**Ackermann-steered robot car for ROS courses**

**Who and why**
- A rental firm lends robot kits to universities by the term. Students write ROS software for a small car that steers as a real one does.
- Every user is new to it, so it gets driven into walls, held back by hand and lifted by whatever sticks out.

**Performance**
- Payload: 3 kg, bolted on top
- Speed: at least 1 m/s on the level
- Climbs a 1 in 12 access ramp, loaded
- Turning radius: 0.4 m or less both ways, at the middle of the rear axle
- Driven wheels report their travel to 1 mm
- 12 V system, rated 30 W; 3 hours per charge in a lab session of mixed driving and standing

**Size**
- Within 310 x 220 x 160 mm, ready to run
- At most 2 kg without payload
- Ground clearance: 12 mm

**Must carry**
- Computer kit: 103 x 90.5 mm, holes at 86 x 58 mm, 9 to 20 V, 15 W
- Lidar: 52 mm across, 38 mm high, three M2.5 threads on a 31 mm circle, with a clear view all round
- USB camera: 37 x 32.5 mm, M2 threads in its front face 11.7 and 16.5 mm either side of the middle and 13.75 mm below it. Aimed by hand from level to 50 degrees down, and stays there

**Hard use**
- A 100 N hand pressing on the loaded car leaves no lasting bend
- Survives being picked up, unloaded, by a sensor
- Survives a full-speed run into a wall
- Wheels or steering blocked under power: nothing breaks or burns
- A tutor can stop all motion by hand while the computer keeps running
- Charged and disconnected without opening the car
- Dry indoor floors, 10 to 35 °C

**Volume**
- 2,000 cars a year

**Design reasoning**

**What the brief asks in newtons**

The loaded car weighs 1.8 + 3 = 4.8 kg, or 47 N. A 1 in 12 ramp takes 3.9 N and rolling at 3 % takes 1.4 N, so the driven wheels must push 5.3 N. A sensor used as a handle sees twice the empty car's weight, 35 N. In a run into a wall at 1.26 m/s the car must absorb 0.5 x 4.8 x 1.26² = 3.8 J.

**1. Two decks, because one is too long**

On one plate, motors (42 mm), pack (62), steering (68), computer (103) and lidar (52) add up to 327 mm, over the limit before any bumper. I put drives, pack and steering on a lower deck, and computer and sensors on an upper one 55 mm above it. The pack stands 45 mm high on its tape and sets that gap. Under a 100 N hand the upper deck sags over 4 mm. With a gap of 50 mm, two screw heads 3.6 mm above the pack would then touch its case, which can set a lithium pack on fire. The 55 mm posts leave 3.6 + 5 = 8.6 mm.

The pack lies crosswise between motors and steering, which gives a wheelbase of 140 mm. Lengthwise it would add 36.6 mm and take the car from 276 to 313 mm.

Both decks are 2 mm aluminium 6061-T6. The worst section of the upper deck is at the front cable slot, where 65 mm of width is left. A 100 N hand there plus the payload makes 5,780 N mm, so 5,780 / 43 = 134 MPa against a yield of 276, before the local rise at the slot's ends.

**2. One gearmotor for each rear wheel**

At a 0.30 m radius the outer wheel turns 382/218 = 1.75 times as fast as the inner, so a solid axle would scrub. One motor with a differential would cure that, but its encoder would read only the mean of both wheels. Two 30:1 gearmotors with 500-line encoders read each wheel: 207 mm / 15,000 = 0.014 mm a line.

- Torque: the ramp needs 5.3 x 0.033 / 2 = 0.087 N m a wheel; the motor is rated at 0.098.
- Speed: 366 rpm on a 66 mm tyre is 1.26 m/s.
- Blocked wheel: the driver limits each motor to 1.5 A, about 0.33 N m at the wheel.

The gearbox shaft is 7 mm off centre, and I mount it low. Turned over, the gearbox would hang 33 - 7 - 18.5 = 7.5 mm above the floor. The bracket's foot goes under the deck, since only 0.5 mm is free between gearbox and deck. Wheel load then presses the foot against the deck's edge, and the inner screws hold its far end. The gearbox's own bush carries the wheel, 23 mm outboard of its face. That saves an outer bearing but will wear first, so its life must be tested.

**3. A servo on its side, and arms that aim at the rear axle**

An upright standard servo with horn and rocker is 46.5 mm tall; a ball joint and nut add 10, which exceeds the gap. On its side it is 20 mm high. It swings an 18 mm rocker, a short rod drives the left knuckle, and a long rod joins both knuckles.

With both front tyres scrubbing unrolled, the servo needs 2 x 0.8 x 13 N x 29 mm x 18/27 = 0.40 N m; I count on 0.65 continuous and 1.96 stalled. The wheels reach 28.5 degrees inside and 22.5 outside, a radius of about 0.30 m.

The knuckles are glass-filled nylon, PA6-GF30. Each pivots on brass bushes, which turn in the lower deck and in one aluminium plate that bridges the car. Each stub axle runs in two 5 x 10 x 4 bearings, 21 mm between centres. A brass spacer between the inner rings carries the wheel nut's clamp of 0.6 / (0.2 x 0.004) = 750 N, so the balls do not.

**4. Wheels that come off with one fastener**

All four rims are the same ABS moulding with a socket for a 12 mm hexagon. The clamp bears on a raised seat: 750 N / 53 mm² = 14 MPa, with 15 under the washer. That is high for ABS over months, so the front nuts and rear screws need checking between rentals. Rubber tyres with foam inserts are bonded on.

**5. Sensors above the clutter**

The control board stands over the computer, and its display tops out at 136.8 mm. A 29 mm stand puts the lower edge of the lidar's windows at 138.5 mm, which clears it by 1.7 mm.

The camera stands on two friction hinges, with travel from 8 degrees up to 62 down. A keyed washer keeps the motion off the locknut. The hinge feet must be hardened, which the model doesn't state yet, because a 35 N pull on a 1 mm ear is their worst case.

**6. Something soft in front**

A foam bumper reaches 36 mm ahead of the deck at its middle. If it gives 25 mm, the mean force is 3.8 / 0.025 = 152 N. It is 163 mm wide on a car of 191, so the outer 14 mm of each front tyre stays exposed until the bumper is widened.

**7. Power, stop and leads**

- A 360 g lithium pack holds about 65 Wh, well short of the 118 Wh that its listed 9,800 mAh would give. At an estimated mean of 21 W that is 3.1 hours.
- The pack's two sockets sit in clips at the open rear, for charging and unplugging in place.
- A slide switch cuts motors and servo and leaves the computer on.
- Motor and battery leads rise through a grommet in the rear slot. The servo lead passes under the long rod and up the front slot between two ties.
- The camera lead has a slack loop for tilting.

**Making, at 2,000 cars a year**

- Decks, plate, rocker, brackets, lidar stand and hinge feet: laser cut, and bent where needed. Hole patterns need no tooling. Kingpin bores are reamed in one jig.
- Rims (8,000) and knuckles (4,000): injection moulded, with draft and even walls.
- Tyres: moulded rubber. Bumper: foamed in a shut mould.
- Posts, standoffs, couplings, axles, bushes and hinge shafts: turned from bar.
- Rods: wire sawn to length, with cut threads.
- Control board: four layers, 2 mm thick, because one corner overhangs its standoffs.
- Bought: motors, servo, bearings, ball ends, pack, sensors, computer and fasteners.

**Assembly and service**

1. Press the nuts into the lower deck; fit the drives.
2. Fit the servo, centred under power, then standoffs, knuckles and plate. The kingpin screws go in before the plate is tightened.
3. Set the rods to length in a gauge and fit them.
4. Fit bumper and pack.
5. Build the upper deck aside, lower it, and drive four screws from below.
6. Tie and plug the leads, fit the wheels, connect the pack.

A wheel changes with one nut or screw. A worn pack needs the upper deck off.

**Check against the brief**

- Payload 3 kg: met for strength (28 MPa in the upper deck), missed for room. Only 16 mm lies free between computer and lidar, so most loads need their own bracket, and anything above 138 mm blocks the lidar. The free holes there lie over the pack, so screws and nuts of a load or tray may reach at most 3 mm below the deck, which leaves 55 - 45 - 3 = 7 mm for the sag. The car needs a load tray above the lidar, on thin posts that hide only slivers of its view, its height, the tipping and the posts' strength in a run into a wall to be worked out; the buyer must say whether those slivers are allowed.
- Speed: met at rated speed, 1.26 m/s; under load to be tested.
- Ramp: met, 0.087 of 0.098 N m, or 0.092 with the car at 2 kg; the driver allows 0.33 briefly.
- Turning radius: met, about 0.30 m both ways.
- Wheel travel: met for resolution; gear backlash to be tested.
- 12 V, 30 W: to be tested, since the sum leaves no margin. Computer 15 W, motors 8.6, sensors 2.5, about 4 for the rest: 30.1 in all, so the controller must cap the motors when the computer peaks.
- 3 hours: to be tested. At a steady 30 W it is 2.2 hours, and a pack worn by 5 % gives 2.9 even at 21 W, so one of the same size but with more energy is needed.
- Size: met without the load tray, 276 x 191 x 145 mm over leads and bumper, and 209 mm wide at full lock. The tray has 160 - 145 = 15 mm of height left, less what a taller lidar stand takes; to be checked.
- Mass: met without the load tray, 1.8 kg estimated. Tray, stop button and the new pack's extra mass have 2 - 1.8 = 0.2 kg left; to be weighed.
- Clearance: met, 14.6 mm under the motor brackets' screw heads.
- Computer, lidar and camera: all fit. The board leaves 4 mm above the computer's heat sink, so cooling at 35 °C is to be tested.
- Lidar view: met without payload and load tray, by 1.7 mm; the tray's posts will hide slivers of it. Under 3 kg the deck sags and tips the lidar back, which can use that up; to be tested, and cured by a taller stand.
- Camera: range met; holding to be tested.
- Hand press: the upper deck's net section holds, 134 of 276 MPa, and so does the lower deck, about 130 x 31 / 49 = 82; the peak at the slot's ends is to be worked out. On the control board or a sensor, to be tested; alone, the hinge foot would see 406 x 100 / 35 = 1,160 MPa, so the tray must shield the camera. The upper deck sags over 4 mm, and its own screw heads over the pack stand 8.6 mm above it, a load's screws at least 7 mm if they keep to their 3 mm. The full sag with payload must be worked out against that.
- Lifted by a sensor: to be tested; I estimate 406 MPa in the hinge foot, where C45 yields at about 340 unhardened and 490 hardened and tempered.
- Wall: to be tested.
- Blocked steering: to be tested. At full lock I estimate 238 MPa in the rocker, close to yield, and 88 MPa in the nylon arm, which breaks at about 110 when damp; both must be made stronger. A stall heats the servo about (1.96 / 0.65)² = 9 times as much as continuous duty, so the control board senses its current. After 1 s above 1.8 x 0.65 / 1.96 = 0.6 A it stops the car and cuts the servo off for 10 s, which brings the mean heat down to 9 / 11 = 0.8 of continuous duty.
- Blocked wheels: current is limited, but 1.5 A heats a motor about (0.33 / 0.098)² = 11 times as much as rated duty. The controller reads it and lets a jammed wheel go; how soon it must is to be worked out, and the heating to be tested.
- Stop: missed. The switch cuts the power of wheels and steering, but the car coasts and the lidar's head keeps turning. The switch is small and no emergency button. There is no brake, so standing still on a ramp is to be tested. A latching stop button must replace the switch, cut the lidar's supply too and short the motors; its place, clear of the lidar's view, is to be worked out. A rubber wheel chock goes in the box with each car, for parking on a ramp.
- Charging and disconnecting: met, both sockets face the open rear, and the charge socket and the battery's plug end within 15 mm of the deck's edge.
- Dry floors: met with unsealed motors. There is no suspension, so a wheel can lift on uneven ground.
- Volume: the processes suit 2,000 a year.

The model doesn't have the load tray, the stop button, the wheel chock, the pack with more energy, the wider bumper, the stronger rocker and arms or the hardened hinge feet yet; all must be made before release.

design.py (build123d, millimetres) builds the pieces and their assembly, and ends with product, the parts list, where each made piece names the folder of its shop programs. Its other words: bodies: what moves as one, the first standing still; joins: how the copies of a body hold; joints: a tree, each at 0 in the pose drawn; stops: copies that meet at the end of a range; loops: pins that close a linkage; couples: gears, screws, belts and cables; rolls: how it runs on the floor; cables: drawn only; order: each copy with the way it comes from, and how far; show: about six seconds of the product at work; along: threaded on before the wire is fixed; carries: the load of its use; yearly: how many are made in a year; spec: the ratings, loads, sizes and flows of such a product; drives: what moves each axis; tools: tool points with their payload; unit: two parts of one bought reducer or screw. Part 1 of 3:

FILE: design.py
"""Ackermann-steered ROS robot car. X forward, Y left, Z up; the origin is on the floor under the middle of the rear axle."""
import math

from build123d import *


# ---- Axes
WHEELBASE, TRACK, KINGPIN_Y = 140, 164, 53
TYRE_D, TYRE_W = 66, 27
AXLE_Z = TYRE_D / 2
REAR_CLOCK, FRONT_CLOCK = 16, 8
LIDAR_X, PAYLOAD_X = 117, 83  # a load bolts to the free holes between computer and lidar
TILT_X, TILT_Z = 183.5, 82.5

# ---- Threads and holes
M2, M25, M3, M4 = 2, 2.5, 3, 4
PITCH = {M2: 0.4, M25: 0.45, M3: 0.5, M4: 0.7}
CLEAR = {M2: 2.2, M25: 2.7, M3: 3.4, M4: 4.3}
CORE = {M3: 2.5, M4: 3.3}  # tap drills
PIVOT_HOLE = 3.3  # laser cut, for an M3 pivot
CLOSE_HOLE = 3.2  # for the M3 screws that locate the rear axle and the kingpins
CLINCH_HOLE, CLINCH_SHANK, CLINCH_D, CLINCH_H = 4.2, 0.9, 6.3, 1.5  # M3 self-clinching nuts
WASHER_T, BREAK, HEX_BEVEL = 0.5, 0.3, 0.6
CONTACT_GRIP = 0.04  # plugs are so much larger than their sockets

# ---- Decks
SHEET, BEND_R = 2, 2
LOWER_Z = 21  # top of the lower deck
POST_L, POST_AF, POST_THREAD, POST_DRILL = 55, 5, 7.5, 9.5  # keeps the screws of a sagging upper deck off the pack
UPPER_Z = LOWER_Z + POST_L + SHEET
DECK_REAR, DECK_FRONT, DECK_Y, NOSE_Y = -34.5, 191.5, 57, 40
REAR_POST, FRONT_POST = (-29.5, 49.5), (171, 31.5)
UPPER_OUTLINE = [(DECK_REAR, DECK_Y, 5), (68, DECK_Y, 10), (116, NOSE_Y + 1, 10), (DECK_FRONT, NOSE_Y, 14)]  # x, y, corner radius
LOWER_OUTLINE = [(DECK_REAR, DECK_Y, 5), (76, DECK_Y, 10), (106, NOSE_Y, 10), (127, NOSE_Y, 3), (134, 59, 5), (146, 59, 5), (150, NOSE_Y, 3), (DECK_FRONT, NOSE_Y, 11)]
SPARE_SLOTS = [(2.5, 43, 24, 12, 0), (2.5, -38, 24, 12, 0), (36, 0, 27, 11, 90)]  # x, y, length, width, angle
SERVO_SLOT = (100, 0, 28, 12, 90)
REAR_SLOT = (-25, 6, 36, 10, 90)
GROMMET_WALL, GROMMET_LIP = 1, 2
TIE_W, TIE_T, TIE_SPAN, LEAD_D, CORE_D = 2.4, 1, 10, 2.2, 1.3  # cable ties and what they hold
BATTERY_TIE, SERVO_TIE = (-26, -11.5, 0), (108, 0, 90)  # x, y, angle on the lower deck
SENSOR_TIE_HOLES, CAMERA_TIE_HOLES, STEERING_TIE_HOLES = [(81, 19.5), (79.5, 29.5)], [(145, 19.5), (142, 28.5)], [(77.5, 35.5), (90.5, 35.5)]
NOSE_HOLE, TAIL_HOLE = (181, 0, 7), (-21, -36, 8)
SPARE_D = 3
UPPER_PAIRS = [(-25.5, 53.5), (-26, 45), (-30, 41), (27.5, 45), (32, 30), (32, 22.5), *STEERING_TIE_HOLES, *SENSOR_TIE_HOLES, (90, 44),
               (94.5, 21), (106.5, 18), (123.5, 32.5), (132.5, 35), (145, 35), *CAMERA_TIE_HOLES, (136, 6), (146.5, 6), (172, 21), (184.5, 21)]
UPPER_SINGLES = [(62, 13.5), (78, 14), (90.5, 14), (78, -4.5), (90.5, -4.5), (61, -31), (63, -46), (72, -35), (22, -53), (24, -22.5), (24, -33), (27.5, -40),
                 (-14.5, -40), (-24, 41), (18, 41), (71, 24.5), (148.5, 14.5), (174, 0), (175.5, -14)]
UPPER_WIDE_PAIRS = [(73.5, 46.5, 6), (-16.5, 50.5, 4.2), (75, 21, 4.2)]
UPPER_SLOT_PAIRS = [(134, 21, 6, 3, 0)]
LOWER_PAIRS = [(36, 51), (50, 35), (76, 35), (100, 30), (112, 33), (152, 34), (163, 34), (186, 14), (186, 21)]
LOWER_SLOT_PAIRS = [(59, 50, 20, 3, 0), (59, 10, 14, 3, 0), (85, 24, 12, 3, 90)]
LOWER_NOSE_SLOT = (186, 0, 14, 3, 90)

# ---- Wheels: Z along the axle and outward, from the middle of the tyre
RIM_W, LIP_D, LIP_T, BARREL_D, BARREL_BORE = 26, 54.5, 1.5, 51, 47.4
HUB_D, HUB_FACE, HUB_FLOOR, HUB_END, WHEEL_AF, HEX_PLAY = 17.5, 1, -1.5, -7, 12, 0.2
SOCKET_DRAFT, SOCKET_CORNER_R, SOCKET_FLOOR_R, SOCKET_RELIEF, SOCKET_SEAT_D = 0.6, 1, 0.8, 0.6, 9.6  # the socket's rounds lie clear of the hexagon's edges
SPOKES, SPOKE_ROOT, SPOKE_TIP, SPOKE_DRAFT = 10, 2.9, 4.8, 0.25
DISH_FACE = [(24.6, 12.7), (16, 9.6), (5.8, HUB_FACE - 0.2)]
DISH_BACK = [(24.6, 9.4), (16, 6.1), (8, -2.5)]
TREAD_PITCHES, TREAD_DEPTH, TREAD_HALF, CARCASS_T, BEAD_STRETCH = 24, 0.9, 9.5, 1.9, 0.4
CENTRE_BLOCK = [(-3.8, 3), (0.5, 3), (0.5, -2), (3.8, -2), (3.8, 5.4), (3, 6.2), (-2, 6.2), (-3.8, 4.4)]  # round the tyre, across it
CENTRE_SIPE = [(-1.6, 4.2), (1.8, 4.2), (1.8, -0.6), (2.5, -0.6), (2.5, 5), (-1.6, 5)]
SHOULDER_BLOCK = [(-3.7, 14), (-3.7, 8), (-3, 7.3), (3, 7.3), (3.7, 8), (3.7, 14), (2.4, 14), (2.4, 8.6), (-2.4, 8.6), (-2.4, 14)]
SHOULDER_KEY = [(-1.6, 14), (-1.6, 9.4), (1.6, 9.4), (1.6, 14), (0.4, 14), (0.4, 10.8), (-0.4, 10.8), (-0.4, 14)]
SHOULDER_LEAD = 4  # degrees ahead of the centre blocks
INSERT_D, INSERT_W = 60, 18
HEX_SEAT_Y, HUB_FACE_Y = TRACK / 2 + HUB_FLOOR, TRACK / 2 + HUB_FACE
WHEEL_WASHER_T = 0.8
TYRE_BEAD_Z = RIM_W / 2 - LIP_T  # the beads' outer faces

# ---- Rear drives: the 37 mm gearbox face has six M3 holes on a 31 mm circle and a 6 mm D-shaft 7 mm off centre
GEARBOX_Y, GEARBOX_D, GEARBOX_L, GEARBOX_PCD, SHAFT_OFFSET, GEAR_RATIO = 59, 37, 22, 31, 7, 30
SHAFT_D, SHAFT_FLAT, SHAFT_L, BOSS_D, BOSS_L, FACE_THREAD, GEARBOX_SEAM = 6, 2.5, 14, 12, 3, 5, 19.5
CAN_D, CAN_L, CAP_L, PCB_T, ROTOR_SHAFT_D = 33, 24, 3, 1.6, 2.5
CAN_END = -GEARBOX_L - CAN_L
ENCODER_FACE = CAN_END - CAP_L - PCB_T
ENCODER_MOUTH = SHAFT_OFFSET + 15
BRACKET_W, BRACKET_FOOT_Y, BRACKET_HOLE_X, BRACKET_HOLE_YS = 42, 21, 17, (26, 50)
COUPLING_L, COUPLING_D, COUPLING_HEX_L, COUPLING_BORE_L, SET_SCREW_Z, SET_SCREW_L = 18, 15, 6.5, 11, 6.5, 5
COUPLING_NOSE_D, COUPLING_NOSE_L = 11.5, 1.5  # clears the heads of the motor screws

# ---- Steering
STANDOFF_L, STANDOFF_Y, STANDOFF_STEP = 24, 38.5, 5
PLATE_OUTLINE = [(131, 4, 3), (135, 11.5, 3), (135, 31, 3), (128.5, 38, 6), (136.5, 58, 4), (143.5, 58, 4), (151.5, 38, 6), (144, 31, 3)]
PLATE_TAB_HOLE = (135, 0, SPARE_D)  # the tab is shortened to clear the rocker's bolt
PLATE_Z = LOWER_Z + STANDOFF_L
KINGPIN_BORE, RUN_PLAY = 5, 0.05
BUSH_FLANGE_D, BUSH_FLANGE_T, BUSH_BORE, END_PLAY = 7, 0.6, 3, 0.2
BUSH_L = BUSH_FLANGE_T + SHEET + 3 * END_PLAY  # the flange takes the weight, and the screw's head never rubs
KNUCKLE_HALF = STANDOFF_L / 2 - BUSH_FLANGE_T - END_PLAY
KNUCKLE_D, KNUCKLE_IN, KNUCKLE_OUT, KNUCKLE_BORE, KINGPIN_BOSS_D, KINGPIN_PILOT = 14, -7, 18, 8, 7.6, 2.4
ARM_X, ARM_T, ARM_W, ARM_EYE_D, ARM_HOLE = 27, 6, 4.6, 10, 3.2
ARM_WEB, ARM_DRAFT, ARM_WEB_R = 4, 3, 0.6  # a web between two flanges
ARM_POCKET = [(-27.5, -9.5, 1.3), (-7.5, 8, 1.3), (-7.5, -2, 1.3)]
ARM_WAIST = (0.6, 0.2)  # the shares of its length between which the arm is narrow
ARM_Y = ARM_X * KINGPIN_Y / WHEELBASE  # the arms aim at the middle of the rear axle
BEARING_BORE, BEARING_D, BEARING_W, RACE_D, BEARING_BALL_D, BEARING_BALLS = 5, 10, 4, 7.5, 1.6, 8
SEAT_PLAY, SEAT_RELIEF = 0.12, 0.2  # the bearings slide in, and the inboard one finds its own depth
BEARING_SPACER_D, BEARING_SPACER_BORE, SPACER_LEAD_IN = 6.5, 5.1, 0.15  # between the inner rings
BEARING_SPACER_L = KNUCKLE_OUT - KNUCKLE_IN - 2 * BEARING_W
SHIM_T, WHEEL_HEX_L, PIN_D, PIN_L, PIN_SLOT_W, PIN_SLOT_DEPTH, PIN_PLAY = 0.5, 9, 2, 10, 2.2, 2.5, 0.25
AXLE_D, AXLE_HEAD_D, AXLE_HEAD_L, AXLE_SEAT_L, AXLE_L, AXLE_RELIEF = 4.98, 6.5, 2, 31, 43.5, (3, 1.5)
AXLE_Y = KINGPIN_Y + KNUCKLE_IN
WHEEL_HEX_Y = HEX_SEAT_Y - WHEEL_HEX_L
PIN_Y = WHEEL_HEX_Y + PIN_SLOT_DEPTH - PIN_PLAY - PIN_D / 2  # the nut clamps hexagon, shim, inner rings and spacer against the head, and never the pin
SERVO_L, SERVO_W, SERVO_BELOW, SERVO_ABOVE, SERVO_CAP, EAR_L, EAR_T = 40, 20, 28, 9, 11, 54.4, 2.5  # a standard-size servo
SERVO_HOLE_Y, SERVO_HOLE_Z, SPLINE_D, SPLINE_TEETH, SPLINE_TOP = 24.3, 5, 5.9, 25, 15
SERVO_X, SERVO_Y, SERVO_Z = 144.5, -10, 34.5
CRADLE_L, CRADLE_Y, CRADLE_GAP_Y, CRADLE_H, CRADLE_HOLE_XS = 31, 28.5, 20.5, 26, (11, 20)
CRADLE_PATTERN = [(s * y, z) for s in (1, -1) for y, z in ((3.5, 15), (10.5, 9), (10.5, 15), (10.5, 21), (17.5, 15))]
HORN_D, HORN_H, HORN_T, HORN_SOCKET, HORN_PCD = 20, 5, 3, 3.5, 14
HORN_X = SERVO_X - SPLINE_TOP + HORN_SOCKET
ROCKER_X, ROCKER_L, ROCKER_HUB_D, ROCKER_TIP_D, ROCKER_BORE = HORN_X - HORN_H, 18, 21.4, 9, 6.2
BALL_D, BALL_NECK_D, BALL_HALF, BALL_SPACER_L = 6.8, 4.2, 3, 3.5
EYE_D, EYE_T, BALL_END_D, BALL_END_L, BALL_END_THREAD, ROD_GRIP = 10, 3.2, 5.5, 17, 9, 7.5
ROCKER_BALL = Vector(ROCKER_X - SHEET - BALL_SPACER_L - BALL_HALF, SERVO_Y, SERVO_Z + ROCKER_L)
BALL_SEAT = ARM_T / 2 + WASHER_T  # a washer on each face spreads the bolt's load over the plastic
DRAG_BALL = Vector(WHEELBASE - ARM_X, KINGPIN_Y - ARM_Y, AXLE_Z + BALL_SEAT + BALL_HALF)
TIE_LEFT, TIE_RIGHT = (Vector(DRAG_BALL.X, s * DRAG_BALL.Y, AXLE_Z - BALL_SEAT - BALL_HALF) for s in (1, -1))
ROD_INSET = BALL_END_L - ROD_GRIP
SHORT_ROD_L = round((DRAG_BALL - ROCKER_BALL).length - 2 * ROD_INSET)
LONG_ROD_L = round((TIE_LEFT - TIE_RIGHT).length - 2 * ROD_INSET)
ROD_THREAD_L = 11

# ---- Bumper
BUMPER_T, BUMPER_SCREW = 18, (183, 31.5)
SPACER_L, WIDE_WASHER_T = BUMPER_T - 0.5, 0.8  # the washers press into the foam
BUMPER_OUTLINE = [(180.5, 24, 4), (177, 27, 4), (177, 41, 4), (198, 41, 4), (200.5, 81.5, 4), (215.5, 81.5, 4), (230.5, 44, 30), (230.5, 14, 12), (227.5, 6, 12)]
BUMPER_WINDOW = [(202.5, 19, 2), (217, 19, 2), (209.5, 57, 2)]
BUMPER_HOLES, BUMPER_MIDDLE_HOLE, BUMPER_SLIT, BUMPER_SPACER_HOLE = (210, 63.5, 4.5), (200.5, 0, 3.5), (190, 18, 14, 2.5, 90), 5.5

BATTERY_X, BATTERY_L, BATTERY_W, BATTERY_H = 62.5, 62, 98.6, 42
PAD_T, PAD_W, PAD_Y = 3, 8, 42
OUTLET_SIZE, OUTLET_Z, OUTLET_STEP = (1.5, 14, 7), 32, 3  # the boot that the pack's two pigtails leave by
PIGTAIL_X, PIGTAIL_Z, T_PLUG_Y, CHARGE_Y = -3, 69, -23, 30  # the shoulders of their sockets, which face the rear
T_PLUG, T_SOCKET_L, CHARGE_SOCKET_D, CHARGE_SOCKET_L, NECK_D, NECK_L = (14, 14, 8), 8, 10, 17, 8, 12
CLIP_BASE, CLIP_WALL, CLIP_GAP = (10, 14, 1.2), 1, 6.5

# ---- Computer: a 103 x 90.5 developer kit with holes at 86 x 58; sizes from the middle of the holes
COMPUTER_X, COMPUTER_Y, COMPUTER_Z = 27, 5, UPPER_Z + 8
COMPUTER_HOLE_X, COMPUTER_HOLE_Y = 43, 29
BASE_MIDDLE, BASE_SIZE, BASE_WALL, BASE_SEAT = (-3.5, -1.25), (103, 90.5, 7), 1.5, 4
CARRIER_TOP = BASE_SIZE[2]
PORT_Y, USB_C_X, ETHERNET_X, USB_XS, VIDEO_X, JACK_X = -46, -45, -29.5, (-12.8, 4), 22.3, 39
USB_LEVELS, USB_C_Z, USB_DEPTH, USB_TONGUE = (4, 12), 1.7, 9, (11.2, 1.8)
PLUG_GAP, USB_A_BODY, USB_C_BODY, CAMERA_PLUG_DROP = 0.8, (15, 8, 12), (11, 5, 7), 1  # the moulded bodies of angled plugs
LAMP_X, LAMP_SIZE = 5.3, (3, 1, 2)
MODULE_MIDDLE, MODULE_SIZE, MODULE_Z = (-2, 13), (74, 48, 1.2), 10.5
SINK_MIDDLE, SINK_SIZE, SINK_Z, FINS, FAN_D, FAN_DEPTH = (-11, 24.5), (55, 37, 18.5), 12.5, 8, 33, 7
HEADER_X, PIN_STEP, PIN_SQUARE = -50.5, 2.54, 0.64
JACK_Z, BARREL_PLUG_OUT, BARREL_PLUG_TAIL = 6, 4.5, 10

# ---- Control board; sizes from its middle
BOARD_X, BOARD_Y, BOARD_SIZE, BOARD_CORNER = -5, 10.5, (56, 90), 3
BOARD_STANDOFF_L, BOARD_T = 28, 2  # thick laminate, for the corner that overhangs its standoffs
BOARD_Z = COMPUTER_Z + CARRIER_TOP + BOARD_STANDOFF_L
BOARD_TOP = BOARD_Z + BOARD_T
DECK_STANDOFF = (19.5, 52.5)
BOARD_POSTS = [(COMPUTER_X - COMPUTER_HOLE_X, COMPUTER_Y + s * COMPUTER_HOLE_Y) for s in (-1, 1)] + [DECK_STANDOFF]
BOARD_HOLES = [(x - BOARD_X, y - BOARD_Y) for x, y in BOARD_POSTS]
XH_STEP, XH_DEPTH, XH_T, XH_PLUG_OUT = 2.5, 7, 6, 2.5  # JST XH sockets
MOTOR_SOCKET_X, MOTOR_SOCKET_YS = -23, (-27, -4.2, 14.4, 33)
UNDER_SOCKET_Y, POWER_SOCKET_X, STEERING_SOCKET_X = 41, -13.5, 7.4
PH_SIZE, PH_STEP, PH_PLUG_OUT = (7.9, 4.5, 6), 2, 2  # the 3-way JST PH socket of the steering servo
USB_SOCKET_YS = (4.5, 33.25)
TERMINAL_AT, TERMINAL_STEP, TERMINAL_MOUTH_Z, TERMINAL_H = (10.5, -40.6), 5, 3.5, 10
SWITCH_AT, TRIMMER_AT, SERVO_HEADER_AT = (22.3, -42.6), (17, 42), (18.5, -7.5)
ENABLE_AT, ENABLE_SIZE, ENABLE_KNOB, ENABLE_LUG_X, ENABLE_LUG_HOLE = (-1.2, -42), (8.6, 4.4, 4.7), (2, 4, 2), 4.1, 1.5
RADIO_SOCKET_AT, DISPLAY_SOCKET_AT, SOCKET_H, MODULE_LIFT = (-16, -27.5), (25.6, 19.2), 8.5, 2.5

# ---- Lidar and its stand
STAND_T, STAND_H, STAND_LEGS, STAND_LEG_R, STAND_LEG_W, STAND_RING_D, STAND_BORE, STAND_PCD, STAND_TAB_R = 1.5, 29, 3, 24, 8, 37, 22, 31, 11
LIDAR_Z = UPPER_Z + STAND_H
LIDAR_D, LIDAR_H, LIDAR_WELL_D, LIDAR_HEAD_D, LIDAR_HEAD_TOP_D, LIDAR_TOP, LIDAR_THREAD = 52, 25, 39, 36.5, 35, 38, 6
LIDAR_WINDOW_D, LIDAR_BEAM_Z = 5, 34  # the beam passes over the display
LIDAR_DIMPLE = (12.5, 0, 2.5)

# ---- Camera and its hinges
CAMERA_SIZE, CAMERA_Z, LENS_D, LENS_L, GLASS_D, CAMERA_THREAD = (13.5, 37, 32.5), 96.25, 24, 7, 8, 4
FOOT_T, FOOT_R, FOOT_XS, FOOT_SCREW_X, EAR_Y, FOOT_Y, EAR_R = 1, 1.5, (167, 180), 177.3, 25, 35.5, 3
LEAF_Y, LEAF_L, LEAF_D, LEAF_T, LEAF_HOLES = 9, 10.5, 5, 2, (2.7, 7.5)
COLLAR_D, COLLAR_L, PIVOT_L, PIVOT_THREAD_L, WAVE_GAP = 7, 1.5, 7.5, 6, 0.6
KEY_T, KEY_FLAT, KEY_L, KEY_PLAY = 0.8, 0.9, 6.3, 0.2  # a washer on the pivot's flat keeps the friction off the nut
COLLAR_END = EAR_Y - WASHER_T - LEAF_Y
CAMERA_X = TILT_X - LEAF_T / 2

X, Y, Z = Vector(1, 0, 0), Vector(0, 1, 0), Vector(0, 0, 1)
SIDES = (1, -1)  # left, right
ON, UNDER = (Align.CENTER, Align.CENTER, Align.MIN), (Align.CENTER, Align.CENTER, Align.MAX)


# ---- Sketches and features that several pieces share
def pairs(points):
    """Each row on the left and on the right."""
    return [(x, s * y, *rest) for x, y, *rest in points for s in SIDES]


def rounded(corners):
    """A polygon of (x, y, radius) corners."""
    with BuildSketch(mode=Mode.PRIVATE) as outline:
        with BuildLine():
            Polyline([c[:2] for c in corners], close=True)
        make_face()
        for x, y, radius in corners:
            fillet(outline.vertices().sort_by_distance((x, y, 0))[0], radius)
    face = outline.face()
    return face if face.normal_at().Z > 0 else -face


def symmetric(left_half):
    return rounded(left_half + [(x, -y, r) for x, y, r in reversed(left_half)])


def openings(holes=(), slots=()):
    """Round holes (x, y, d) and slots (x, y, length, width, angle)."""
    with BuildSketch(mode=Mode.PRIVATE) as cut:
        for x, y, d in holes:
            with Locations((x, y)):
                Circle(d / 2)
        for x, y, length, width, angle in slots:
            with Locations((x, y)):
                SlotOverall(length, width, rotation=angle)
    return cut.sketch


def sized(points, d):
    return [(x, y, d) for x, y in points]


def polar(diameter, count, start=0):
    return [tuple((X * diameter / 2).rotate(Axis.Z, start + 360 * k / count))[:2] for k in range(count)]


def turned(*profile):
    """A solid of revolution about Z from (radius, z) corners."""
    with BuildPart(mode=Mode.PRIVATE) as body:
        with BuildSketch(Plane.XZ):
            Polygon(*profile, align=None)
        revolve(axis=Axis.Z)
    return body.part


def hexagon(flats, length, bevel=BREAK):
    """Hexagon bar from z = 0, its corners bevelled at both ends."""
    corner = flats / math.sqrt(3)
    with BuildPart(mode=Mode.PRIVATE) as bar:
        with BuildSketch():
            RegularPolygon(corner, 6)
        extrude(amount=length)
        edge = corner - bevel
        add(turned((0, 0), (edge, 0), (edge + 2 * bevel, 2 * bevel), (edge + 2 * bevel, length - 2 * bevel), (edge, length), (0, length)), mode=Mode.INTERSECT)
    return bar.part


def elbow(centre, along, out, length, radius, thickness):
    """A quarter bend that leaves a level flange toward `out` and rises; centre is the middle of its axis."""
    with BuildPart(mode=Mode.PRIVATE) as bend:
        with BuildSketch(Plane(centre, x_dir=along, z_dir=out)):
            with Locations((0, -(radius + thickness / 2) * out.cross(along).Z)):
                Rectangle(length, thickness)
        revolve(axis=Axis(centre, out.cross(Z)), revolution_arc=90)
    return bend.part


def spline_outline(play=0.0):
    """The 25-tooth spline of standard servos."""
    tips, roots = polar(SPLINE_D + play, SPLINE_TEETH), polar(SPLINE_D - 0.5 + play, SPLINE_TEETH, 180 / SPLINE_TEETH)
    return Face(Wire.make_polygon([p for pair in zip(tips, roots) for p in pair]))


def brick(x, y, z):
    """A box between (from, to) in each direction."""
    return Solid.make_box(x[1] - x[0], y[1] - y[0], z[1] - z[0], Plane((x[0], y[0], z[0])))


def about(middle, size):
    return middle - size / 2, middle + size / 2


# ---- Chassis
POSTS = pairs([REAR_POST, FRONT_POST])
BRACKET_BOLTS = pairs([(s * BRACKET_HOLE_X, y) for s in SIDES for y in BRACKET_HOLE_YS])
CRADLE_BOLTS = pairs([(SERVO_X + x, SERVO_HOLE_Y) for x in CRADLE_HOLE_XS])
STANDOFFS = pairs([(WHEELBASE + s * STANDOFF_STEP, STANDOFF_Y) for s in SIDES])
KINGPINS = pairs([(WHEELBASE, KINGPIN_Y)])
SPACERS = pairs([BUMPER_SCREW])
COMPUTER_HOLES = pairs([(-COMPUTER_HOLE_X, COMPUTER_HOLE_Y), (COMPUTER_HOLE_X, COMPUTER_HOLE_Y)])
COMPUTER_BOLTS = [(COMPUTER_X + x, COMPUTER_Y + y) for x, y in COMPUTER_HOLES]
STAND_HOLES = polar(STAND_PCD, STAND_LEGS)
STAND_BOLTS = [(LIDAR_X + x, y) for x, y in STAND_HOLES]
FOOT_BOLTS = pairs([(FOOT_SCREW_X, FRONT_POST[1])])
FACE_HOLES = [(x, y + SHAFT_OFFSET) for x, y in polar(GEARBOX_PCD, 6)]
EAR_HOLES = [(s * SERVO_HOLE_Y, t * SERVO_HOLE_Z) for s in SIDES for t in SIDES]
HORN_HOLES = polar(HORN_PCD, 4, 45)
LOWER_TIE_HOLES = [(x + u, y + v) for x, y, angle in (BATTERY_TIE, SERVO_TIE) for u, v in polar(TIE_SPAN, 2, angle)]


def make_lower_deck():
    with BuildPart() as deck:
        with BuildSketch():
            add(symmetric(LOWER_OUTLINE))
            add(openings(sized(POSTS + CRADLE_BOLTS + SPACERS, CLEAR[M3]) + sized(STANDOFFS, CLOSE_HOLE) + sized(BRACKET_BOLTS, CLINCH_HOLE)), mode=Mode.SUBTRACT)
            add(openings(sized(KINGPINS, KINGPIN_BORE)), mode=Mode.SUBTRACT)
            add(openings(sized(pairs(LOWER_PAIRS) + LOWER_TIE_HOLES, SPARE_D), pairs(LOWER_SLOT_PAIRS) + [LOWER_NOSE_SLOT]), mode=Mode.SUBTRACT)
        extrude(amount=SHEET)
    return deck.part


def make_upper_deck():
    with BuildPart() as deck:
        with BuildSketch():
            add(symmetric(UPPER_OUTLINE))
            add(openings(sized(POSTS + STAND_BOLTS, CLEAR[M3]) + sized(COMPUTER_BOLTS + FOOT_BOLTS + [DECK_STANDOFF], CLEAR[M25])), mode=Mode.SUBTRACT)
            add(openings([NOSE_HOLE, TAIL_HOLE], SPARE_SLOTS + [SERVO_SLOT, REAR_SLOT]), mode=Mode.SUBTRACT)
            add(openings(sized(pairs(UPPER_PAIRS) + UPPER_SINGLES, SPARE_D) + pairs(UPPER_WIDE_PAIRS), pairs(UPPER_SLOT_PAIRS)), mode=Mode.SUBTRACT)
        extrude(amount=SHEET)
    return deck.part


def tapped_pillar(length):
    """Hexagon bar with an M3 thread in each end."""
    drill = min(POST_DRILL, length / 2)
    point = 0.3 * CORE[M3]
    with BuildPart() as pillar:
        add(hexagon(POST_AF, length))
        for end in (Plane.XY, Plane((0, 0, length), z_dir=-Z)):
            with Locations(end):
                add(turned((0, 0), (M3 / 2 + 0.1, 0), (M3 / 2, 0.1), (M3 / 2, POST_THREAD), (CORE[M3] / 2, POST_THREAD), (CORE[M3] / 2, drill), (0, drill + point)), mode=Mode.SUBTRACT)
    return pillar.part


def make_deck_post():
    return tapped_pillar(POST_L)


def make_steering_standoff():
    return tapped_pillar(STANDOFF_L)


def make_bumper_spacer():
    return tapped_pillar(SPACER_L)


def make_bumper():
    with BuildPart() as bumper:
        with BuildSketch():
            add(symmetric(BUMPER_OUTLINE))
            for s in SIDES:
                add(rounded([(x, s * y, r) for x, y, r in BUMPER_WINDOW]), mode=Mode.SUBTRACT)
            add(openings(pairs([BUMPER_HOLES]) + [BUMPER_MIDDLE_HOLE] + sized(SPACERS, BUMPER_SPACER_HOLE), pairs([BUMPER_SLIT])), mode=Mode.SUBTRACT)
        extrude(amount=BUMPER_T)
    return bumper.part


# ---- Wheels
def hub_socket():
    """Takes the 12 mm hexagon of model-car wheels: the flats drive, and the end bears on a seat inside the rounded floor."""
    floor, seat = HUB_FLOOR + SOCKET_RELIEF, SOCKET_SEAT_D / 2
    mouth = (WHEEL_AF + HEX_PLAY) / 2 + (HUB_FLOOR - HUB_END) * math.tan(math.radians(SOCKET_DRAFT))
    with BuildPart(mode=Mode.PRIVATE) as socket:
        with BuildSketch(Plane.XY.offset(HUB_END)):
            flats = RegularPolygon(mouth, 6, major_radius=False)
            with PolarLocations(flats.radius - SOCKET_CORNER_R, 6):
                Circle(SOCKET_CORNER_R)
        extrude(amount=floor - HUB_END, taper=SOCKET_DRAFT)
        fillet(socket.edges().group_by(Axis.Z)[-1], SOCKET_FLOOR_R)
        add(turned((0, HUB_FLOOR), (seat, HUB_FLOOR), (seat + 0.4, floor), (0, floor)), mode=Mode.SUBTRACT)
    return socket.part


def make_rim():
    half, lip, seat, bore = RIM_W / 2, LIP_D / 2, BARREL_D / 2, BARREL_BORE / 2
    with BuildPart() as rim:
        with BuildSketch(Plane.XZ):  # the dish that the spokes are cut from
            with BuildLine():
                ThreePointArc(DISH_FACE)
                Polyline(DISH_FACE[-1], (DISH_FACE[-1][0], HUB_FLOOR + 0.5), (DISH_BACK[-1][0], HUB_FLOOR + 0.5), DISH_BACK[-1])
                ThreePointArc(DISH_BACK)
                Line(DISH_BACK[0], DISH_FACE[0])
            make_face()
        revolve(axis=Axis.Z)
        with BuildPart(mode=Mode.PRIVATE) as spoke:
            for z, lean in ((HUB_END, SPOKE_DRAFT), (half, -SPOKE_DRAFT)):
                with BuildSketch(Plane.XY.offset(z)):
                    root, tip = SPOKE_ROOT / 2 + lean, SPOKE_TIP / 2 + lean
                    Polygon((5.5, -root), (seat, -tip), (seat, tip), (5.5, root), align=None)
            loft()
        with PolarLocations(0, SPOKES):
            add(spoke.part, mode=Mode.INTERSECT)
        add(turned((bore + 0.4, -half), (lip, -half), (lip, LIP_T - half - 0.2), (seat, LIP_T - half), (seat, half - LIP_T), (lip, half - LIP_T + 0.2),
                   (lip, half), (bore + 0.6, half), (bore, DISH_BACK[0][1] - 0.5)))  # barrel and lips
        add(turned((0, HUB_END), (HUB_D / 2 - 0.2, HUB_END), (HUB_D / 2, DISH_BACK[-1][1]), (HUB_D / 2 - 0.2, HUB_FACE), (0, HUB_FACE)))  # hub
        add(hub_socket(), mode=Mode.SUBTRACT)
        Cylinder(CLEAR[M4] / 2, 4 * HUB_FACE, mode=Mode.SUBTRACT)
    return rim.part


def tyre_section(points):
    """A section in XZ from its upper half, in runs: a line of corners, or three corners for an arc."""
    with BuildSketch(Plane.XZ, mode=Mode.PRIVATE) as section:
        with BuildLine():
            for s in SIDES:
                for run in points:
                    run = [(r, s * z) for r, z in run]
                    ThreePointArc(run) if len(run) == 3 else Polyline(run)
            for r, z in (points[0][0], points[-1][-1]):
                Line((r, z), (r, -z))
        make_face()
    return section.sketch


def make_tyre():
    crown, side, bead = TYRE_D / 2, TYRE_W / 2, (BARREL_D - BEAD_STRETCH) / 2
    floor, lip, ledge = crown - TREAD_DEPTH, LIP_D / 2 + 0.1, TYRE_BEAD_Z
    inside, wall, gap = floor - CARCASS_T, side - 0.3, INSERT_W / 2 + 0.4
    shoulder = (crown - 3.5, wall)
    band = revolve(tyre_section([[(floor - 0.6, TREAD_HALF), (crown - 3.2, side - 1.5), (crown - 3.2, side), (crown - 2.7, side)],
                                 [(crown - 2.7, side), (crown - 0.7, side - 1.6), (crown, TREAD_HALF)]]), Axis.Z)
    with BuildPart(mode=Mode.PRIVATE) as blocks:  # half of one pitch of the tread
        with BuildSketch(Plane.YZ):
            Polygon(*CENTRE_BLOCK, align=None)
            Polygon(*CENTRE_SIPE, align=None, mode=Mode.SUBTRACT)
        with BuildSketch(Plane.YZ.rotated((0, 0, SHOULDER_LEAD))):
            Polygon(*SHOULDER_BLOCK, align=None)
            Polygon(*SHOULDER_KEY, align=None)
        extrude(amount=crown + 1)
        add(band, mode=Mode.INTERSECT)
    with BuildPart() as tyre:
        revolve(tyre_section([[(inside, gap - 0.4), (inside - 0.4, gap + 1.2), (inside - 1.3, gap + 1.6), (lip + 0.4, gap), (bead, gap), (bead, ledge), (lip, ledge), (lip, wall), shoulder],
                              [shoulder, (floor - 0.7, side - 1.7), (floor, TREAD_HALF)]]), Axis.Z)
        with PolarLocations(0, TREAD_PITCHES):
            add([blocks.part, blocks.part.rotate(Axis.X, 180)])
    return tyre.part


def make_tyre_insert():
    return ring(INSERT_D, BARREL_D, INSERT_W)


# ---- Rear drives: Z along the shaft and outward from the gearbox face, Y up
def make_motor_bracket():
    """X forward and Y outward, from the top of the foot under the gearbox face."""
    shaft_z = AXLE_Z - LOWER_Z + SHEET
    with BuildPart() as bracket:
        with BuildSketch():
            reach = GEARBOX_Y - BRACKET_FOOT_Y - BEND_R
            with Locations((0, -BEND_R - reach / 2)):
                Rectangle(BRACKET_W, reach)
            fillet(vertices().group_by(Axis.Y)[0], 4)
            add(openings([(s * BRACKET_HOLE_X, y - GEARBOX_Y, CLOSE_HOLE) for s in SIDES for y in BRACKET_HOLE_YS]), mode=Mode.SUBTRACT)
        extrude(amount=-SHEET)
        add(elbow((0, -BEND_R, BEND_R), X, Y, BRACKET_W, BEND_R, SHEET))
        with BuildSketch(Plane.XZ):
            with Locations((0, shaft_z + SHAFT_OFFSET)):
                Circle(BRACKET_W / 2)
                Rectangle(BRACKET_W, shaft_z + SHAFT_OFFSET - BEND_R, align=(Align.CENTER, Align.MAX))
            with Locations((0, BEND_R)):
                Rectangle(BRACKET_W, BRACKET_W, align=(Align.CENTER, Align.MAX), mode=Mode.SUBTRACT)
            add(openings([(0, shaft_z, BOSS_D + 0.3)] + [(x, shaft_z + z, CLEAR[M3]) for x, z in FACE_HOLES]), mode=Mode.SUBTRACT)
        extrude(amount=-SHEET)
    return bracket.part


def make_coupling():
    body, nose, shoulder, mouth = COUPLING_D / 2, COUPLING_NOSE_D / 2, COUPLING_L - COUPLING_HEX_L, SHAFT_D / 2
    with BuildPart() as coupling:
        Cylinder(body, shoulder, align=ON)
        with BuildSketch(Plane.XY.offset(shoulder)):
            RegularPolygon(WHEEL_AF / 2, 6, major_radius=False)
        extrude(amount=COUPLING_HEX_L)
        add(turned((0, 0), (nose, 0), (nose, COUPLING_NOSE_L), (body - BREAK, COUPLING_NOSE_L), (body, COUPLING_NOSE_L + BREAK), (body, COUPLING_L - 2 * HEX_BEVEL),
                   (body - 2 * HEX_BEVEL, COUPLING_L), (0, COUPLING_L)), mode=Mode.INTERSECT)
        add(turned((0, 0), (mouth + BREAK, 0), (mouth, BREAK), (mouth, COUPLING_BORE_L), (M4 / 2, COUPLING_BORE_L), (M4 / 2, COUPLING_L), (0, COUPLING_L)), mode=Mode.SUBTRACT)
        with Locations(Plane((0, 0, SET_SCREW_Z), z_dir=Y)):
            Cylinder(M4 / 2, WHEEL_AF, align=ON, mode=Mode.SUBTRACT)
    return coupling.part


def make_gearbox():
    r = GEARBOX_D / 2
    with BuildPart() as gearbox:
        with Locations((0, SHAFT_OFFSET)):
            add(turned((0, 0), (r, 0), (r, 1 - GEARBOX_L), (r - 1, -GEARBOX_L), (0, -GEARBOX_L)))
            add(turned((0, -FACE_THREAD - 0.5), (r - 0.8, -FACE_THREAD - 0.5), (r - 0.8, 3 - GEARBOX_L), (0, 3 - GEARBOX_L)), mode=Mode.SUBTRACT)  # gear room
            with Locations((0, 0, -GEARBOX_SEAM)):
                add(ring(GEARBOX_D, GEARBOX_D - 0.6, 0.4), mode=Mode.SUBTRACT)  # seam of the back plate
            with Locations((0, 0, -GEARBOX_L)):
                Cylinder(ROTOR_SHAFT_D / 2 + 0.03, 4, align=ON, mode=Mode.SUBTRACT)
        Cylinder(BOSS_D / 2, BOSS_L, align=ON)  # output bush
        Cylinder(SHAFT_D / 2 + 0.02, 3 * FACE_THREAD, mode=Mode.SUBTRACT)
        with Locations(*FACE_HOLES):
            Cylinder(M3 / 2, FACE_THREAD, align=UNDER, mode=Mode.SUBTRACT)
    return gearbox.part


def make_motor_can():
    r, top = CAN_D / 2, -GEARBOX_L
    with BuildPart() as can:
        with Locations((0, SHAFT_OFFSET)):
            add(turned((3, top), (r - 1, top), (r, top - 1), (r, CAN_END), (r - 1, CAN_END), (r - 1, CAN_END + 5),
                       (11.5, CAN_END + 5), (11.5, top - 3), (r - 1, top - 3), (r - 1, top - 1.5), (3, top - 1.5)))  # can and field magnets
    return can.part


def make_motor_cap():
    with BuildPart() as cap:
        with Locations((0, SHAFT_OFFSET, CAN_END - CAP_L)):
            add(ring(CAN_D, ROTOR_SHAFT_D + 0.06, CAP_L))
    return cap.part


def make_encoder_board():
    with BuildPart() as board:
        with Locations((0, SHAFT_OFFSET, ENCODER_FACE)):
            add(ring(CAN_D, 4, PCB_T))
            with Locations((0, -8)):
                Box(4, 3, 1.5, align=UNDER)  # magnetoresistive sensor
    return board.part


def make_output_shaft():
    gear_z = -FACE_THREAD - 0.6
    with BuildPart() as shaft:
        add(turned((0, gear_z - 3), (9, gear_z - 3), (9, gear_z), (SHAFT_D / 2 - 0.01, gear_z), (SHAFT_D / 2 - 0.01, BOSS_L + 0.1), (4, BOSS_L + 0.1), (4, BOSS_L + 0.4),
                   (SHAFT_D / 2 - 0.01, BOSS_L + 0.4), (SHAFT_D / 2 - 0.01, SHAFT_L - BREAK), (SHAFT_D / 2 - BREAK, SHAFT_L), (0, SHAFT_L)))  # last gear, clip and shaft
        add(brick(about(0, SHAFT_D), (SHAFT_FLAT, SHAFT_D), (BOSS_L + 1, SHAFT_L)), mode=Mode.SUBTRACT)
    return shaft.part


def make_motor_rotor():
    """Pinion, armature, commutator and encoder magnet on their own axis."""
    r, top = ROTOR_SHAFT_D / 2, -GEARBOX_L
    with BuildPart() as rotor:
        add(turned((0, top + 13.2), (2.5, top + 13.2), (2.5, top + 3.1), (r, top + 3.1), (r, top - 4), (11, top - 4), (11, CAN_END + 6), (3, CAN_END + 6), (3, CAN_END + 0.1),
                   (r, CAN_END + 0.1), (r, ENCODER_FACE - 1), (5.5, ENCODER_FACE - 1), (5.5, ENCODER_FACE - 3.5), (0, ENCODER_FACE - 3.5)))
        with Locations((0, 0, top - 4)), PolarLocations(9, 3):
            Box(8, 2, CAN_L - 10, align=UNDER, mode=Mode.SUBTRACT)
    return rotor.part


# ---- Steering
def make_knuckle():
    """From where kingpin and axle cross, Y outward. Turned over, it serves the other side."""
    eye = Vector(-ARM_X, -ARM_Y)
    with BuildPart() as knuckle:
        with Locations(Plane((0, KNUCKLE_IN, 0), z_dir=Y)):
            Cylinder(KNUCKLE_D / 2, KNUCKLE_OUT - KNUCKLE_IN, align=ON)
        tip = KINGPIN_BOSS_D / 2 - 0.3
        add(turned((0, -KNUCKLE_HALF), (tip, -KNUCKLE_HALF), (KINGPIN_BOSS_D / 2, 0), (tip, KNUCKLE_HALF), (0, KNUCKLE_HALF)))
        with BuildSketch():
            across = Z.cross(eye).normalized()
            web = eye + Y * ARM_EYE_D / 2  # the outer edge runs straight to the hub; the inner one clears the standoffs
            Polygon((-5, KNUCKLE_OUT - BEARING_W), web, eye + across * ARM_EYE_D / 2, *[eye * share + across * ARM_W / 2 for share in ARM_WAIST], align=None)
            with Locations(eye):
                Circle(ARM_EYE_D / 2)
        extrude(amount=ARM_T / 2, both=True)
        pocket = arm_pocket()
        add([pocket, pocket.mirror(Plane.XY)], mode=Mode.SUBTRACT)
        with Locations(eye):
            Cylinder(ARM_HOLE / 2, ARM_T, mode=Mode.SUBTRACT)
        with Locations(Plane(Vector(), z_dir=Y)):
            add(knuckle_bore(), mode=Mode.SUBTRACT)
        pilot, end = KINGPIN_PILOT / 2, KNUCKLE_HALF
        add(turned((0, -end), (pilot + BREAK, -end), (pilot, BREAK - end), (pilot, end - BREAK), (pilot + BREAK, end), (0, end)), mode=Mode.SUBTRACT)
    return knuckle.part


def arm_pocket():
    """Cores one face of the arm down to its web."""
    with BuildPart(mode=Mode.PRIVATE) as pocket:
        with BuildSketch(Plane.XY.offset(ARM_T / 2)):
            add(rounded(ARM_POCKET))
        extrude(amount=(ARM_WEB - ARM_T) / 2, taper=ARM_DRAFT)
        fillet(pocket.edges().group_by(Axis.Z)[0], ARM_WEB_R)
    return pocket.part


def knuckle_bore():
    """Two bearing seats and the drafted passage between them, along Z."""
    seat, way, a, b = (BEARING_D + SEAT_PLAY) / 2, KNUCKLE_BORE / 2, KNUCKLE_IN, KNUCKLE_OUT
    deep = a + BEARING_W + SEAT_RELIEF
    return turned((0, a), (seat + BREAK, a), (seat, a + BREAK), (seat, deep), (way + 0.2, deep), (way, (a + b) / 2),
                  (way + 0.2, b - BEARING_W), (seat, b - BEARING_W), (seat, b - BREAK), (seat + BREAK, b), (0, b))


def make_kingpin_bush():
    r = (KINGPIN_BORE - RUN_PLAY) / 2
    with BuildPart() as bush:
        add(turned((BUSH_BORE / 2, 0), (BUSH_FLANGE_D / 2, 0), (BUSH_FLANGE_D / 2, BUSH_FLANGE_T), (r, BUSH_FLANGE_T), (r, BUSH_L - BREAK), (r - BREAK, BUSH_L), (BUSH_BORE / 2, BUSH_L)))
    return bush.part


def make_pressure_plate():
    """One bridge carries both upper kingpin bores, so all four standoffs locate each of them."""
    with BuildPart() as plate:
        with BuildSketch():
            add(symmetric(PLATE_OUTLINE))
            add(openings(sized(KINGPINS, KINGPIN_BORE) + sized(STANDOFFS, CLOSE_HOLE) + [PLATE_TAB_HOLE]), mode=Mode.SUBTRACT)
        extrude(amount=SHEET)
    return plate.part


def make_bearing_spacer():
    bore, outside, length = BEARING_SPACER_BORE / 2, BEARING_SPACER_D / 2, BEARING_SPACER_L
    with BuildPart() as spacer:
        add(turned((bore + SPACER_LEAD_IN, 0), (outside, 0), (outside, length), (bore + SPACER_LEAD_IN, length), (bore, length - SPACER_LEAD_IN), (bore, SPACER_LEAD_IN)))
    return spacer.part


def make_stub_axle():
    """From the shoulder behind the inner bearing."""
    r, head, (relief_d, relief_l) = AXLE_D / 2, AXLE_HEAD_D / 2, AXLE_RELIEF
    with BuildPart() as axle:
        add(turned((0, -AXLE_HEAD_L), (head, -AXLE_HEAD_L), (head, 0), (r, 0), (r, AXLE_SEAT_L - BREAK), (r - BREAK, AXLE_SEAT_L), (relief_d / 2, AXLE_SEAT_L),
                   (relief_d / 2, AXLE_SEAT_L + relief_l), (M4 / 2, AXLE_SEAT_L + relief_l), (M4 / 2, AXLE_L - 0.5), (M4 / 2 - 0.5, AXLE_L), (0, AXLE_L)))
        with Locations(Plane((0, 0, PIN_Y - AXLE_Y), z_dir=X)):
            Cylinder(PIN_D / 2, AXLE_HEAD_D, mode=Mode.SUBTRACT)
    return axle.part


def make_wheel_hex():
    with BuildPart() as hub:
        add(hexagon(WHEEL_AF, WHEEL_HEX_L, HEX_BEVEL))
        r = BEARING_BORE / 2
        add(turned((0, 0), (r + BREAK, 0), (r, BREAK), (r, WHEEL_HEX_L), (0, WHEEL_HEX_L)), mode=Mode.SUBTRACT)
        Box(2 * WHEEL_AF, PIN_SLOT_W, PIN_SLOT_DEPTH, align=ON, mode=Mode.SUBTRACT)
    return hub.part


def make_servo_bracket():
    """From the deck, under the face that the servo's ears bear on."""
    rise = SHEET + BEND_R
    tab_w, tab_y = CRADLE_Y - CRADLE_GAP_Y, (CRADLE_Y + CRADLE_GAP_Y) / 2
    with BuildPart() as bracket:
        with BuildSketch():
            with Locations((CRADLE_L / 2, 0)):
                Rectangle(CRADLE_L - 2 * rise, 2 * CRADLE_Y)
            fillet(vertices().group_by(Axis.X)[-1], 3)
            add(openings([(x - SERVO_X, y, CLEAR[M3]) for x, y in CRADLE_BOLTS]), mode=Mode.SUBTRACT)
        extrude(amount=SHEET)
        add(elbow((CRADLE_L - rise, 0, rise), Y, X, 2 * CRADLE_GAP_Y, BEND_R, SHEET))
        with BuildSketch(Plane.YZ.offset(CRADLE_L - SHEET)):  # back plate
            with Locations((0, rise)):
                Rectangle(2 * CRADLE_GAP_Y, CRADLE_H - rise, align=(Align.CENTER, Align.MIN))
            fillet(vertices().group_by(Axis.Y)[-1], 3)
            add(openings(sized(CRADLE_PATTERN, SPARE_D)), mode=Mode.SUBTRACT)
        extrude(amount=SHEET)
        for s in SIDES:
            add(elbow((rise, s * tab_y, rise), Y, -X, tab_w, BEND_R, SHEET))
        with BuildSketch(Plane.YZ):  # tabs for the ears
            with Locations(*[(s * tab_y, rise) for s in SIDES]):
                Rectangle(tab_w, CRADLE_H - rise, align=(Align.CENTER, Align.MIN))
            fillet(vertices().group_by(Axis.Y)[-1], 3)
            add(openings([(y, SERVO_Z - LOWER_Z + z, CLEAR[M3]) for y, z in EAR_HOLES]), mode=Mode.SUBTRACT)
        extrude(amount=SHEET)
    return bracket.part

def make_servo_case():
    """Z along the output, from the underside of the ears."""
    with BuildPart() as case:
        with BuildSketch(Plane.XY.offset(-SERVO_BELOW)):
            with Locations((-SERVO_Y, 0)):
                RectangleRounded(SERVO_L, SERVO_W, 1.5)
        extrude(amount=SERVO_BELOW + SERVO_ABOVE)
        for z in (5 - SERVO_BELOW, -3):  # seams of the three-part case
            with BuildSketch(Plane.XY.offset(z)):
                with Locations((-SERVO_Y, 0)):
                    Rectangle(SERVO_L + 1, SERVO_W + 1)
                    RectangleRounded(SERVO_L - 0.6, SERVO_W - 0.6, 1.2, mode=Mode.SUBTRACT)
            extrude(amount=0.4, mode=Mode.SUBTRACT)
        with BuildSketch():
            with Locations((-SERVO_Y, 0)):
                RectangleRounded(EAR_L + 1, SERVO_W - 2, 2)
            add(openings([(y - SERVO_Y, z, 4) for y, z in EAR_HOLES]), mode=Mode.SUBTRACT)
        extrude(amount=EAR_T)
        with BuildSketch(Plane.XY.offset(SERVO_ABOVE)):  # gear cap
            with Locations((8, 0)):
                SlotOverall(32, 16)
        extrude(amount=SERVO_CAP - SERVO_ABOVE)
        add(turned((0, 2), (7, 2), (7, 6), (3.03, 6), (3.03, SERVO_CAP), (0, SERVO_CAP)), mode=Mode.SUBTRACT)
    return case.part


def make_servo_output():
    with BuildPart() as output:
        add(turned((0, 2.1), (6.5, 2.1), (6.5, 5.9), (3, 5.9), (3, SERVO_CAP + 0.3), (0, SERVO_CAP + 0.3)))
        extrude(spline_outline().moved(Pos(Z=SERVO_CAP)), SPLINE_TOP - SERVO_CAP)
        with Locations((0, 0, SPLINE_TOP)):
            Cylinder(M3 / 2, 6, align=UNDER, mode=Mode.SUBTRACT)
    return output.part


def make_servo_horn():
    with BuildPart() as horn:
        add(turned((1.6, 0), (4.5, 0), (4.5, HORN_H - HORN_T), (HORN_D / 2, HORN_H - HORN_T), (HORN_D / 2, HORN_H), (1.6, HORN_H)))
        extrude(spline_outline(0.04), HORN_SOCKET, mode=Mode.SUBTRACT)
        extrude(openings(sized(HORN_HOLES, M3)), HORN_H, mode=Mode.SUBTRACT)
    return horn.part


def make_rocker():
    """From the servo's axis, the ball along X."""
    hub, tip = ROCKER_HUB_D / 2, ROCKER_TIP_D / 2
    flank = math.degrees(math.acos((hub - tip) / ROCKER_L))
    with BuildPart() as rocker:
        with BuildSketch():
            with BuildLine():
                heel, nose = CenterArc((0, 0), hub, flank, 360 - 2 * flank), CenterArc((ROCKER_L, 0), tip, -flank, 2 * flank)
                Line(heel @ 1, nose @ 0)
                Line(nose @ 1, heel @ 0)
            make_face()
            add(openings([(0, 0, ROCKER_BORE), (ROCKER_L, 0, PIVOT_HOLE)] + sized(HORN_HOLES, CLEAR[M3])), mode=Mode.SUBTRACT)
        extrude(amount=SHEET)
    return rocker.part


def make_pivot_ball():
    """Z from the centre along its bolt."""
    with BuildPart() as ball:
        Sphere(BALL_D / 2)
        Cylinder(BALL_NECK_D / 2, 2 * BALL_HALF)
        Cylinder(BALL_D, 2 * BALL_HALF, mode=Mode.INTERSECT)
        Cylinder(M3 / 2 + 0.025, BALL_D, mode=Mode.SUBTRACT)
    return ball.part


def make_ball_end():
    """X from the ball's centre along the rod."""
    with BuildPart() as end:
        Cylinder(EYE_D / 2, EYE_T)
        with Locations(Plane.YZ):
            add(turned((0, EYE_D / 2 - 1), (EYE_T / 2 - 0.1, EYE_D / 2 - 1), (BALL_END_D / 2, BALL_END_L - BALL_END_THREAD), (BALL_END_D / 2, BALL_END_L), (0, BALL_END_L)))
        with Locations(Plane.YZ.offset(BALL_END_L)):
            Cylinder(M3 / 2, BALL_END_THREAD, align=UNDER, mode=Mode.SUBTRACT)
        Sphere(BALL_D / 2 + 0.03, mode=Mode.SUBTRACT)
    return end.part


def threaded_rod(length):
    with BuildPart() as rod:
        Cylinder(M3 / 2, length)
        chamfer(rod.edges().filter_by(GeomType.CIRCLE), BREAK)
    return rod.part


def make_short_rod():
    return threaded_rod(SHORT_ROD_L)


def make_long_rod():
    return threaded_rod(LONG_ROD_L)


# ---- Battery
def make_battery():
    with BuildPart() as pack:
        Box(BATTERY_L, BATTERY_W, BATTERY_H, align=ON)
        fillet(pack.edges(), 1.2)
        with BuildSketch(Plane.XY.offset(BATTERY_H * 0.4)):  # seam of the case
            Rectangle(BATTERY_L + 1, BATTERY_W + 1)
            RectangleRounded(BATTERY_L - 0.6, BATTERY_W - 0.6, 1, mode=Mode.SUBTRACT)
        extrude(amount=0.4, mode=Mode.SUBTRACT)
        with Locations((-BATTERY_L / 2, 0, OUTLET_Z - LOWER_Z - PAD_T)):
            Box(*OUTLET_SIZE, align=(Align.MAX, Align.CENTER, Align.CENTER))
    return pack.part


def t_blades(grip=0.0):
    return [brick((0, 7), (1.5, 5.5), about(0, 1.2 + grip)), brick((0, 7), about(-3.5, 1.2 + grip), about(0, 4))]


def socket_neck():
    """Along Z from a socket's shoulder; the collar at its end takes the pull of a plug."""
    neck, collar, seat = NECK_D / 2 - 0.01, NECK_D / 2 + CLIP_WALL, CLIP_BASE[0] + 0.2
    return turned((0, 0), (neck, 0), (neck, seat), (collar, seat), (collar, NECK_L), (0, NECK_L))


def make_t_socket():
    """X from its shoulder along the moulded neck."""
    with BuildPart() as socket:
        Box(T_SOCKET_L, *T_PLUG[1:], align=(Align.MAX, Align.CENTER, Align.CENTER))
        fillet(socket.edges().filter_by(Axis.X), 1)
        with Locations(Plane.YZ):
            add(socket_neck())
        with Locations((-T_SOCKET_L, 0, 0)):
            add(t_blades(), mode=Mode.SUBTRACT)
    return socket.part


def make_charge_socket():
    """X from its shoulder along the moulded neck."""
    with BuildPart() as socket:
        with Locations(Plane.YZ):
            Cylinder(CHARGE_SOCKET_D / 2, CHARGE_SOCKET_L, align=UNDER)
            add(socket_neck())
        with Locations(Plane.YZ.offset(-CHARGE_SOCKET_L)):
            add(ring(5.7, 2, 10), mode=Mode.SUBTRACT)  # 5.5 x 2.1 barrel
    return socket.part


def make_socket_clip():
    """X along the neck that it grips, open to the left; its base sticks under the deck."""
    (length, width, thickness), reach = CLIP_BASE, UPPER_Z - SHEET - PIGTAIL_Z
    with BuildPart() as clip:
        with BuildSketch(Plane.YZ):
            Circle(NECK_D / 2 + CLIP_WALL)
            Rectangle(NECK_D / 2, reach, align=(Align.CENTER, Align.MIN))
            with Locations((0, reach)):
                Rectangle(width, thickness, align=(Align.CENTER, Align.MAX))
            Circle(NECK_D / 2 - CONTACT_GRIP, mode=Mode.SUBTRACT)
            Rectangle(NECK_D, CLIP_GAP, align=(Align.MIN, Align.CENTER), mode=Mode.SUBTRACT)
        extrude(amount=length)
    return clip.part


def make_t_plug():
    with BuildPart() as plug:
        Box(*T_PLUG, align=(Align.MAX, Align.CENTER, Align.CENTER))
        fillet(plug.edges().filter_by(Axis.X), 1)
        add(t_blades(CONTACT_GRIP))
    return plug.part


def make_battery_pad():
    with BuildPart() as pad:
        Box(BATTERY_L - 8, PAD_W, PAD_T, align=ON)
    return pad.part


# ---- What guards and holds the leads
def make_grommet(slot):
    """From the middle of its slot and of the sheet."""
    length, width = slot[2:4]
    with BuildPart() as grommet:
        with BuildSketch():
            SlotOverall(length, width)
        extrude(amount=SHEET / 2, both=True)
        for s in SIDES:
            with BuildSketch(Plane.XY.offset(s * SHEET / 2)):
                SlotOverall(length + 2 * GROMMET_LIP, width + 2 * GROMMET_LIP)
            extrude(amount=s * GROMMET_WALL)
        with BuildSketch():
            SlotOverall(length - 2 * GROMMET_WALL, width - 2 * GROMMET_WALL)
        extrude(amount=SHEET, both=True, mode=Mode.SUBTRACT)
    return grommet.part


def make_cable_tie(d, span=TIE_SPAN):
    """From the top of a deck, drawn tight through two holes and over leads of this diameter."""
    with BuildPart() as tie:
        with BuildSketch(Plane.XZ):
            with Locations((0, (d - SHEET) / 2)):
                RectangleRounded(span + TIE_T, d + SHEET + 2 * TIE_T, 1.2 * TIE_T)
                Rectangle(span - TIE_T, d + SHEET, mode=Mode.SUBTRACT)
        extrude(amount=TIE_W / 2, both=True)
        with Locations((span / 2 + 1.2, 0)):
            Box(3.4, 4.4, 3.4, align=ON)  # head
    return tie.part


# ---- Computer: the parts of one bought kit; the ports stand on the carrier's top, their mouths toward -Y
def make_computer_base():
    length, width, height = BASE_SIZE
    with BuildPart() as base:
        with BuildSketch():
            with Locations(BASE_MIDDLE):
                RectangleRounded(length, width, 2)
        extrude(amount=height)
        with Locations((*BASE_MIDDLE, height - PCB_T)):
            Box(length - 2 * BASE_WALL, width - 2 * BASE_WALL, PCB_T, align=ON, mode=Mode.SUBTRACT)
            Box(length - 30, width - 10, height, align=UNDER, mode=Mode.SUBTRACT)
        with Locations(*COMPUTER_HOLES):
            Cylinder(3, BASE_SEAT, align=ON, mode=Mode.SUBTRACT)
            Cylinder(CLEAR[M25] / 2, height, align=ON, mode=Mode.SUBTRACT)
    return base.part


def make_computer_carrier():
    (x, y), (length, width, _) = MODULE_MIDDLE, MODULE_SIZE
    with BuildPart() as carrier:
        with Locations((*BASE_MIDDLE, CARRIER_TOP)):
            Box(BASE_SIZE[0] - 2 * BASE_WALL - 0.2, BASE_SIZE[1] - 2 * BASE_WALL - 0.2, PCB_T, align=UNDER)
        extrude(openings(sized(COMPUTER_HOLES, CLEAR[M25])), CARRIER_TOP, mode=Mode.SUBTRACT)
        edge = y - width / 2
        add(brick(about(x, length + 2), (edge - 7, edge), (CARRIER_TOP, MODULE_Z + 1)))  # module socket
        add(brick(about(x, length + 2), (edge - 3, edge), (CARRIER_TOP, MODULE_Z + 3.5)))
        for s in SIDES:
            add(brick(about(x + s * (length / 2 - 1), 4), (edge, edge + 22), (CARRIER_TOP, MODULE_Z)))  # latch arms
            add(brick((40, 44), about(s * 11 - 2, 16), (CARRIER_TOP, CARRIER_TOP + 2.5)))  # camera sockets
        add(brick(about(HEADER_X, 2 * PIN_STEP), about(0, 20 * PIN_STEP), (CARRIER_TOP, CARRIER_TOP + 2.5)))
        with Locations((HEADER_X, 0, CARRIER_TOP)):
            add(pin_field(2, 20), mode=Mode.SUBTRACT)
    return carrier.part


def make_computer_module():
    with BuildPart() as module:
        with Locations((*MODULE_MIDDLE, MODULE_Z)):
            Box(*MODULE_SIZE, align=ON)
        with Locations((*SINK_MIDDLE, SINK_Z)):
            Box(24, 22, SINK_Z - MODULE_Z, align=UNDER)  # processor
        with Locations((25, 10, MODULE_Z)), GridLocations(8, 9, 2, 4):
            Box(5, 6, 3, align=ON)  # coils
    return module.part
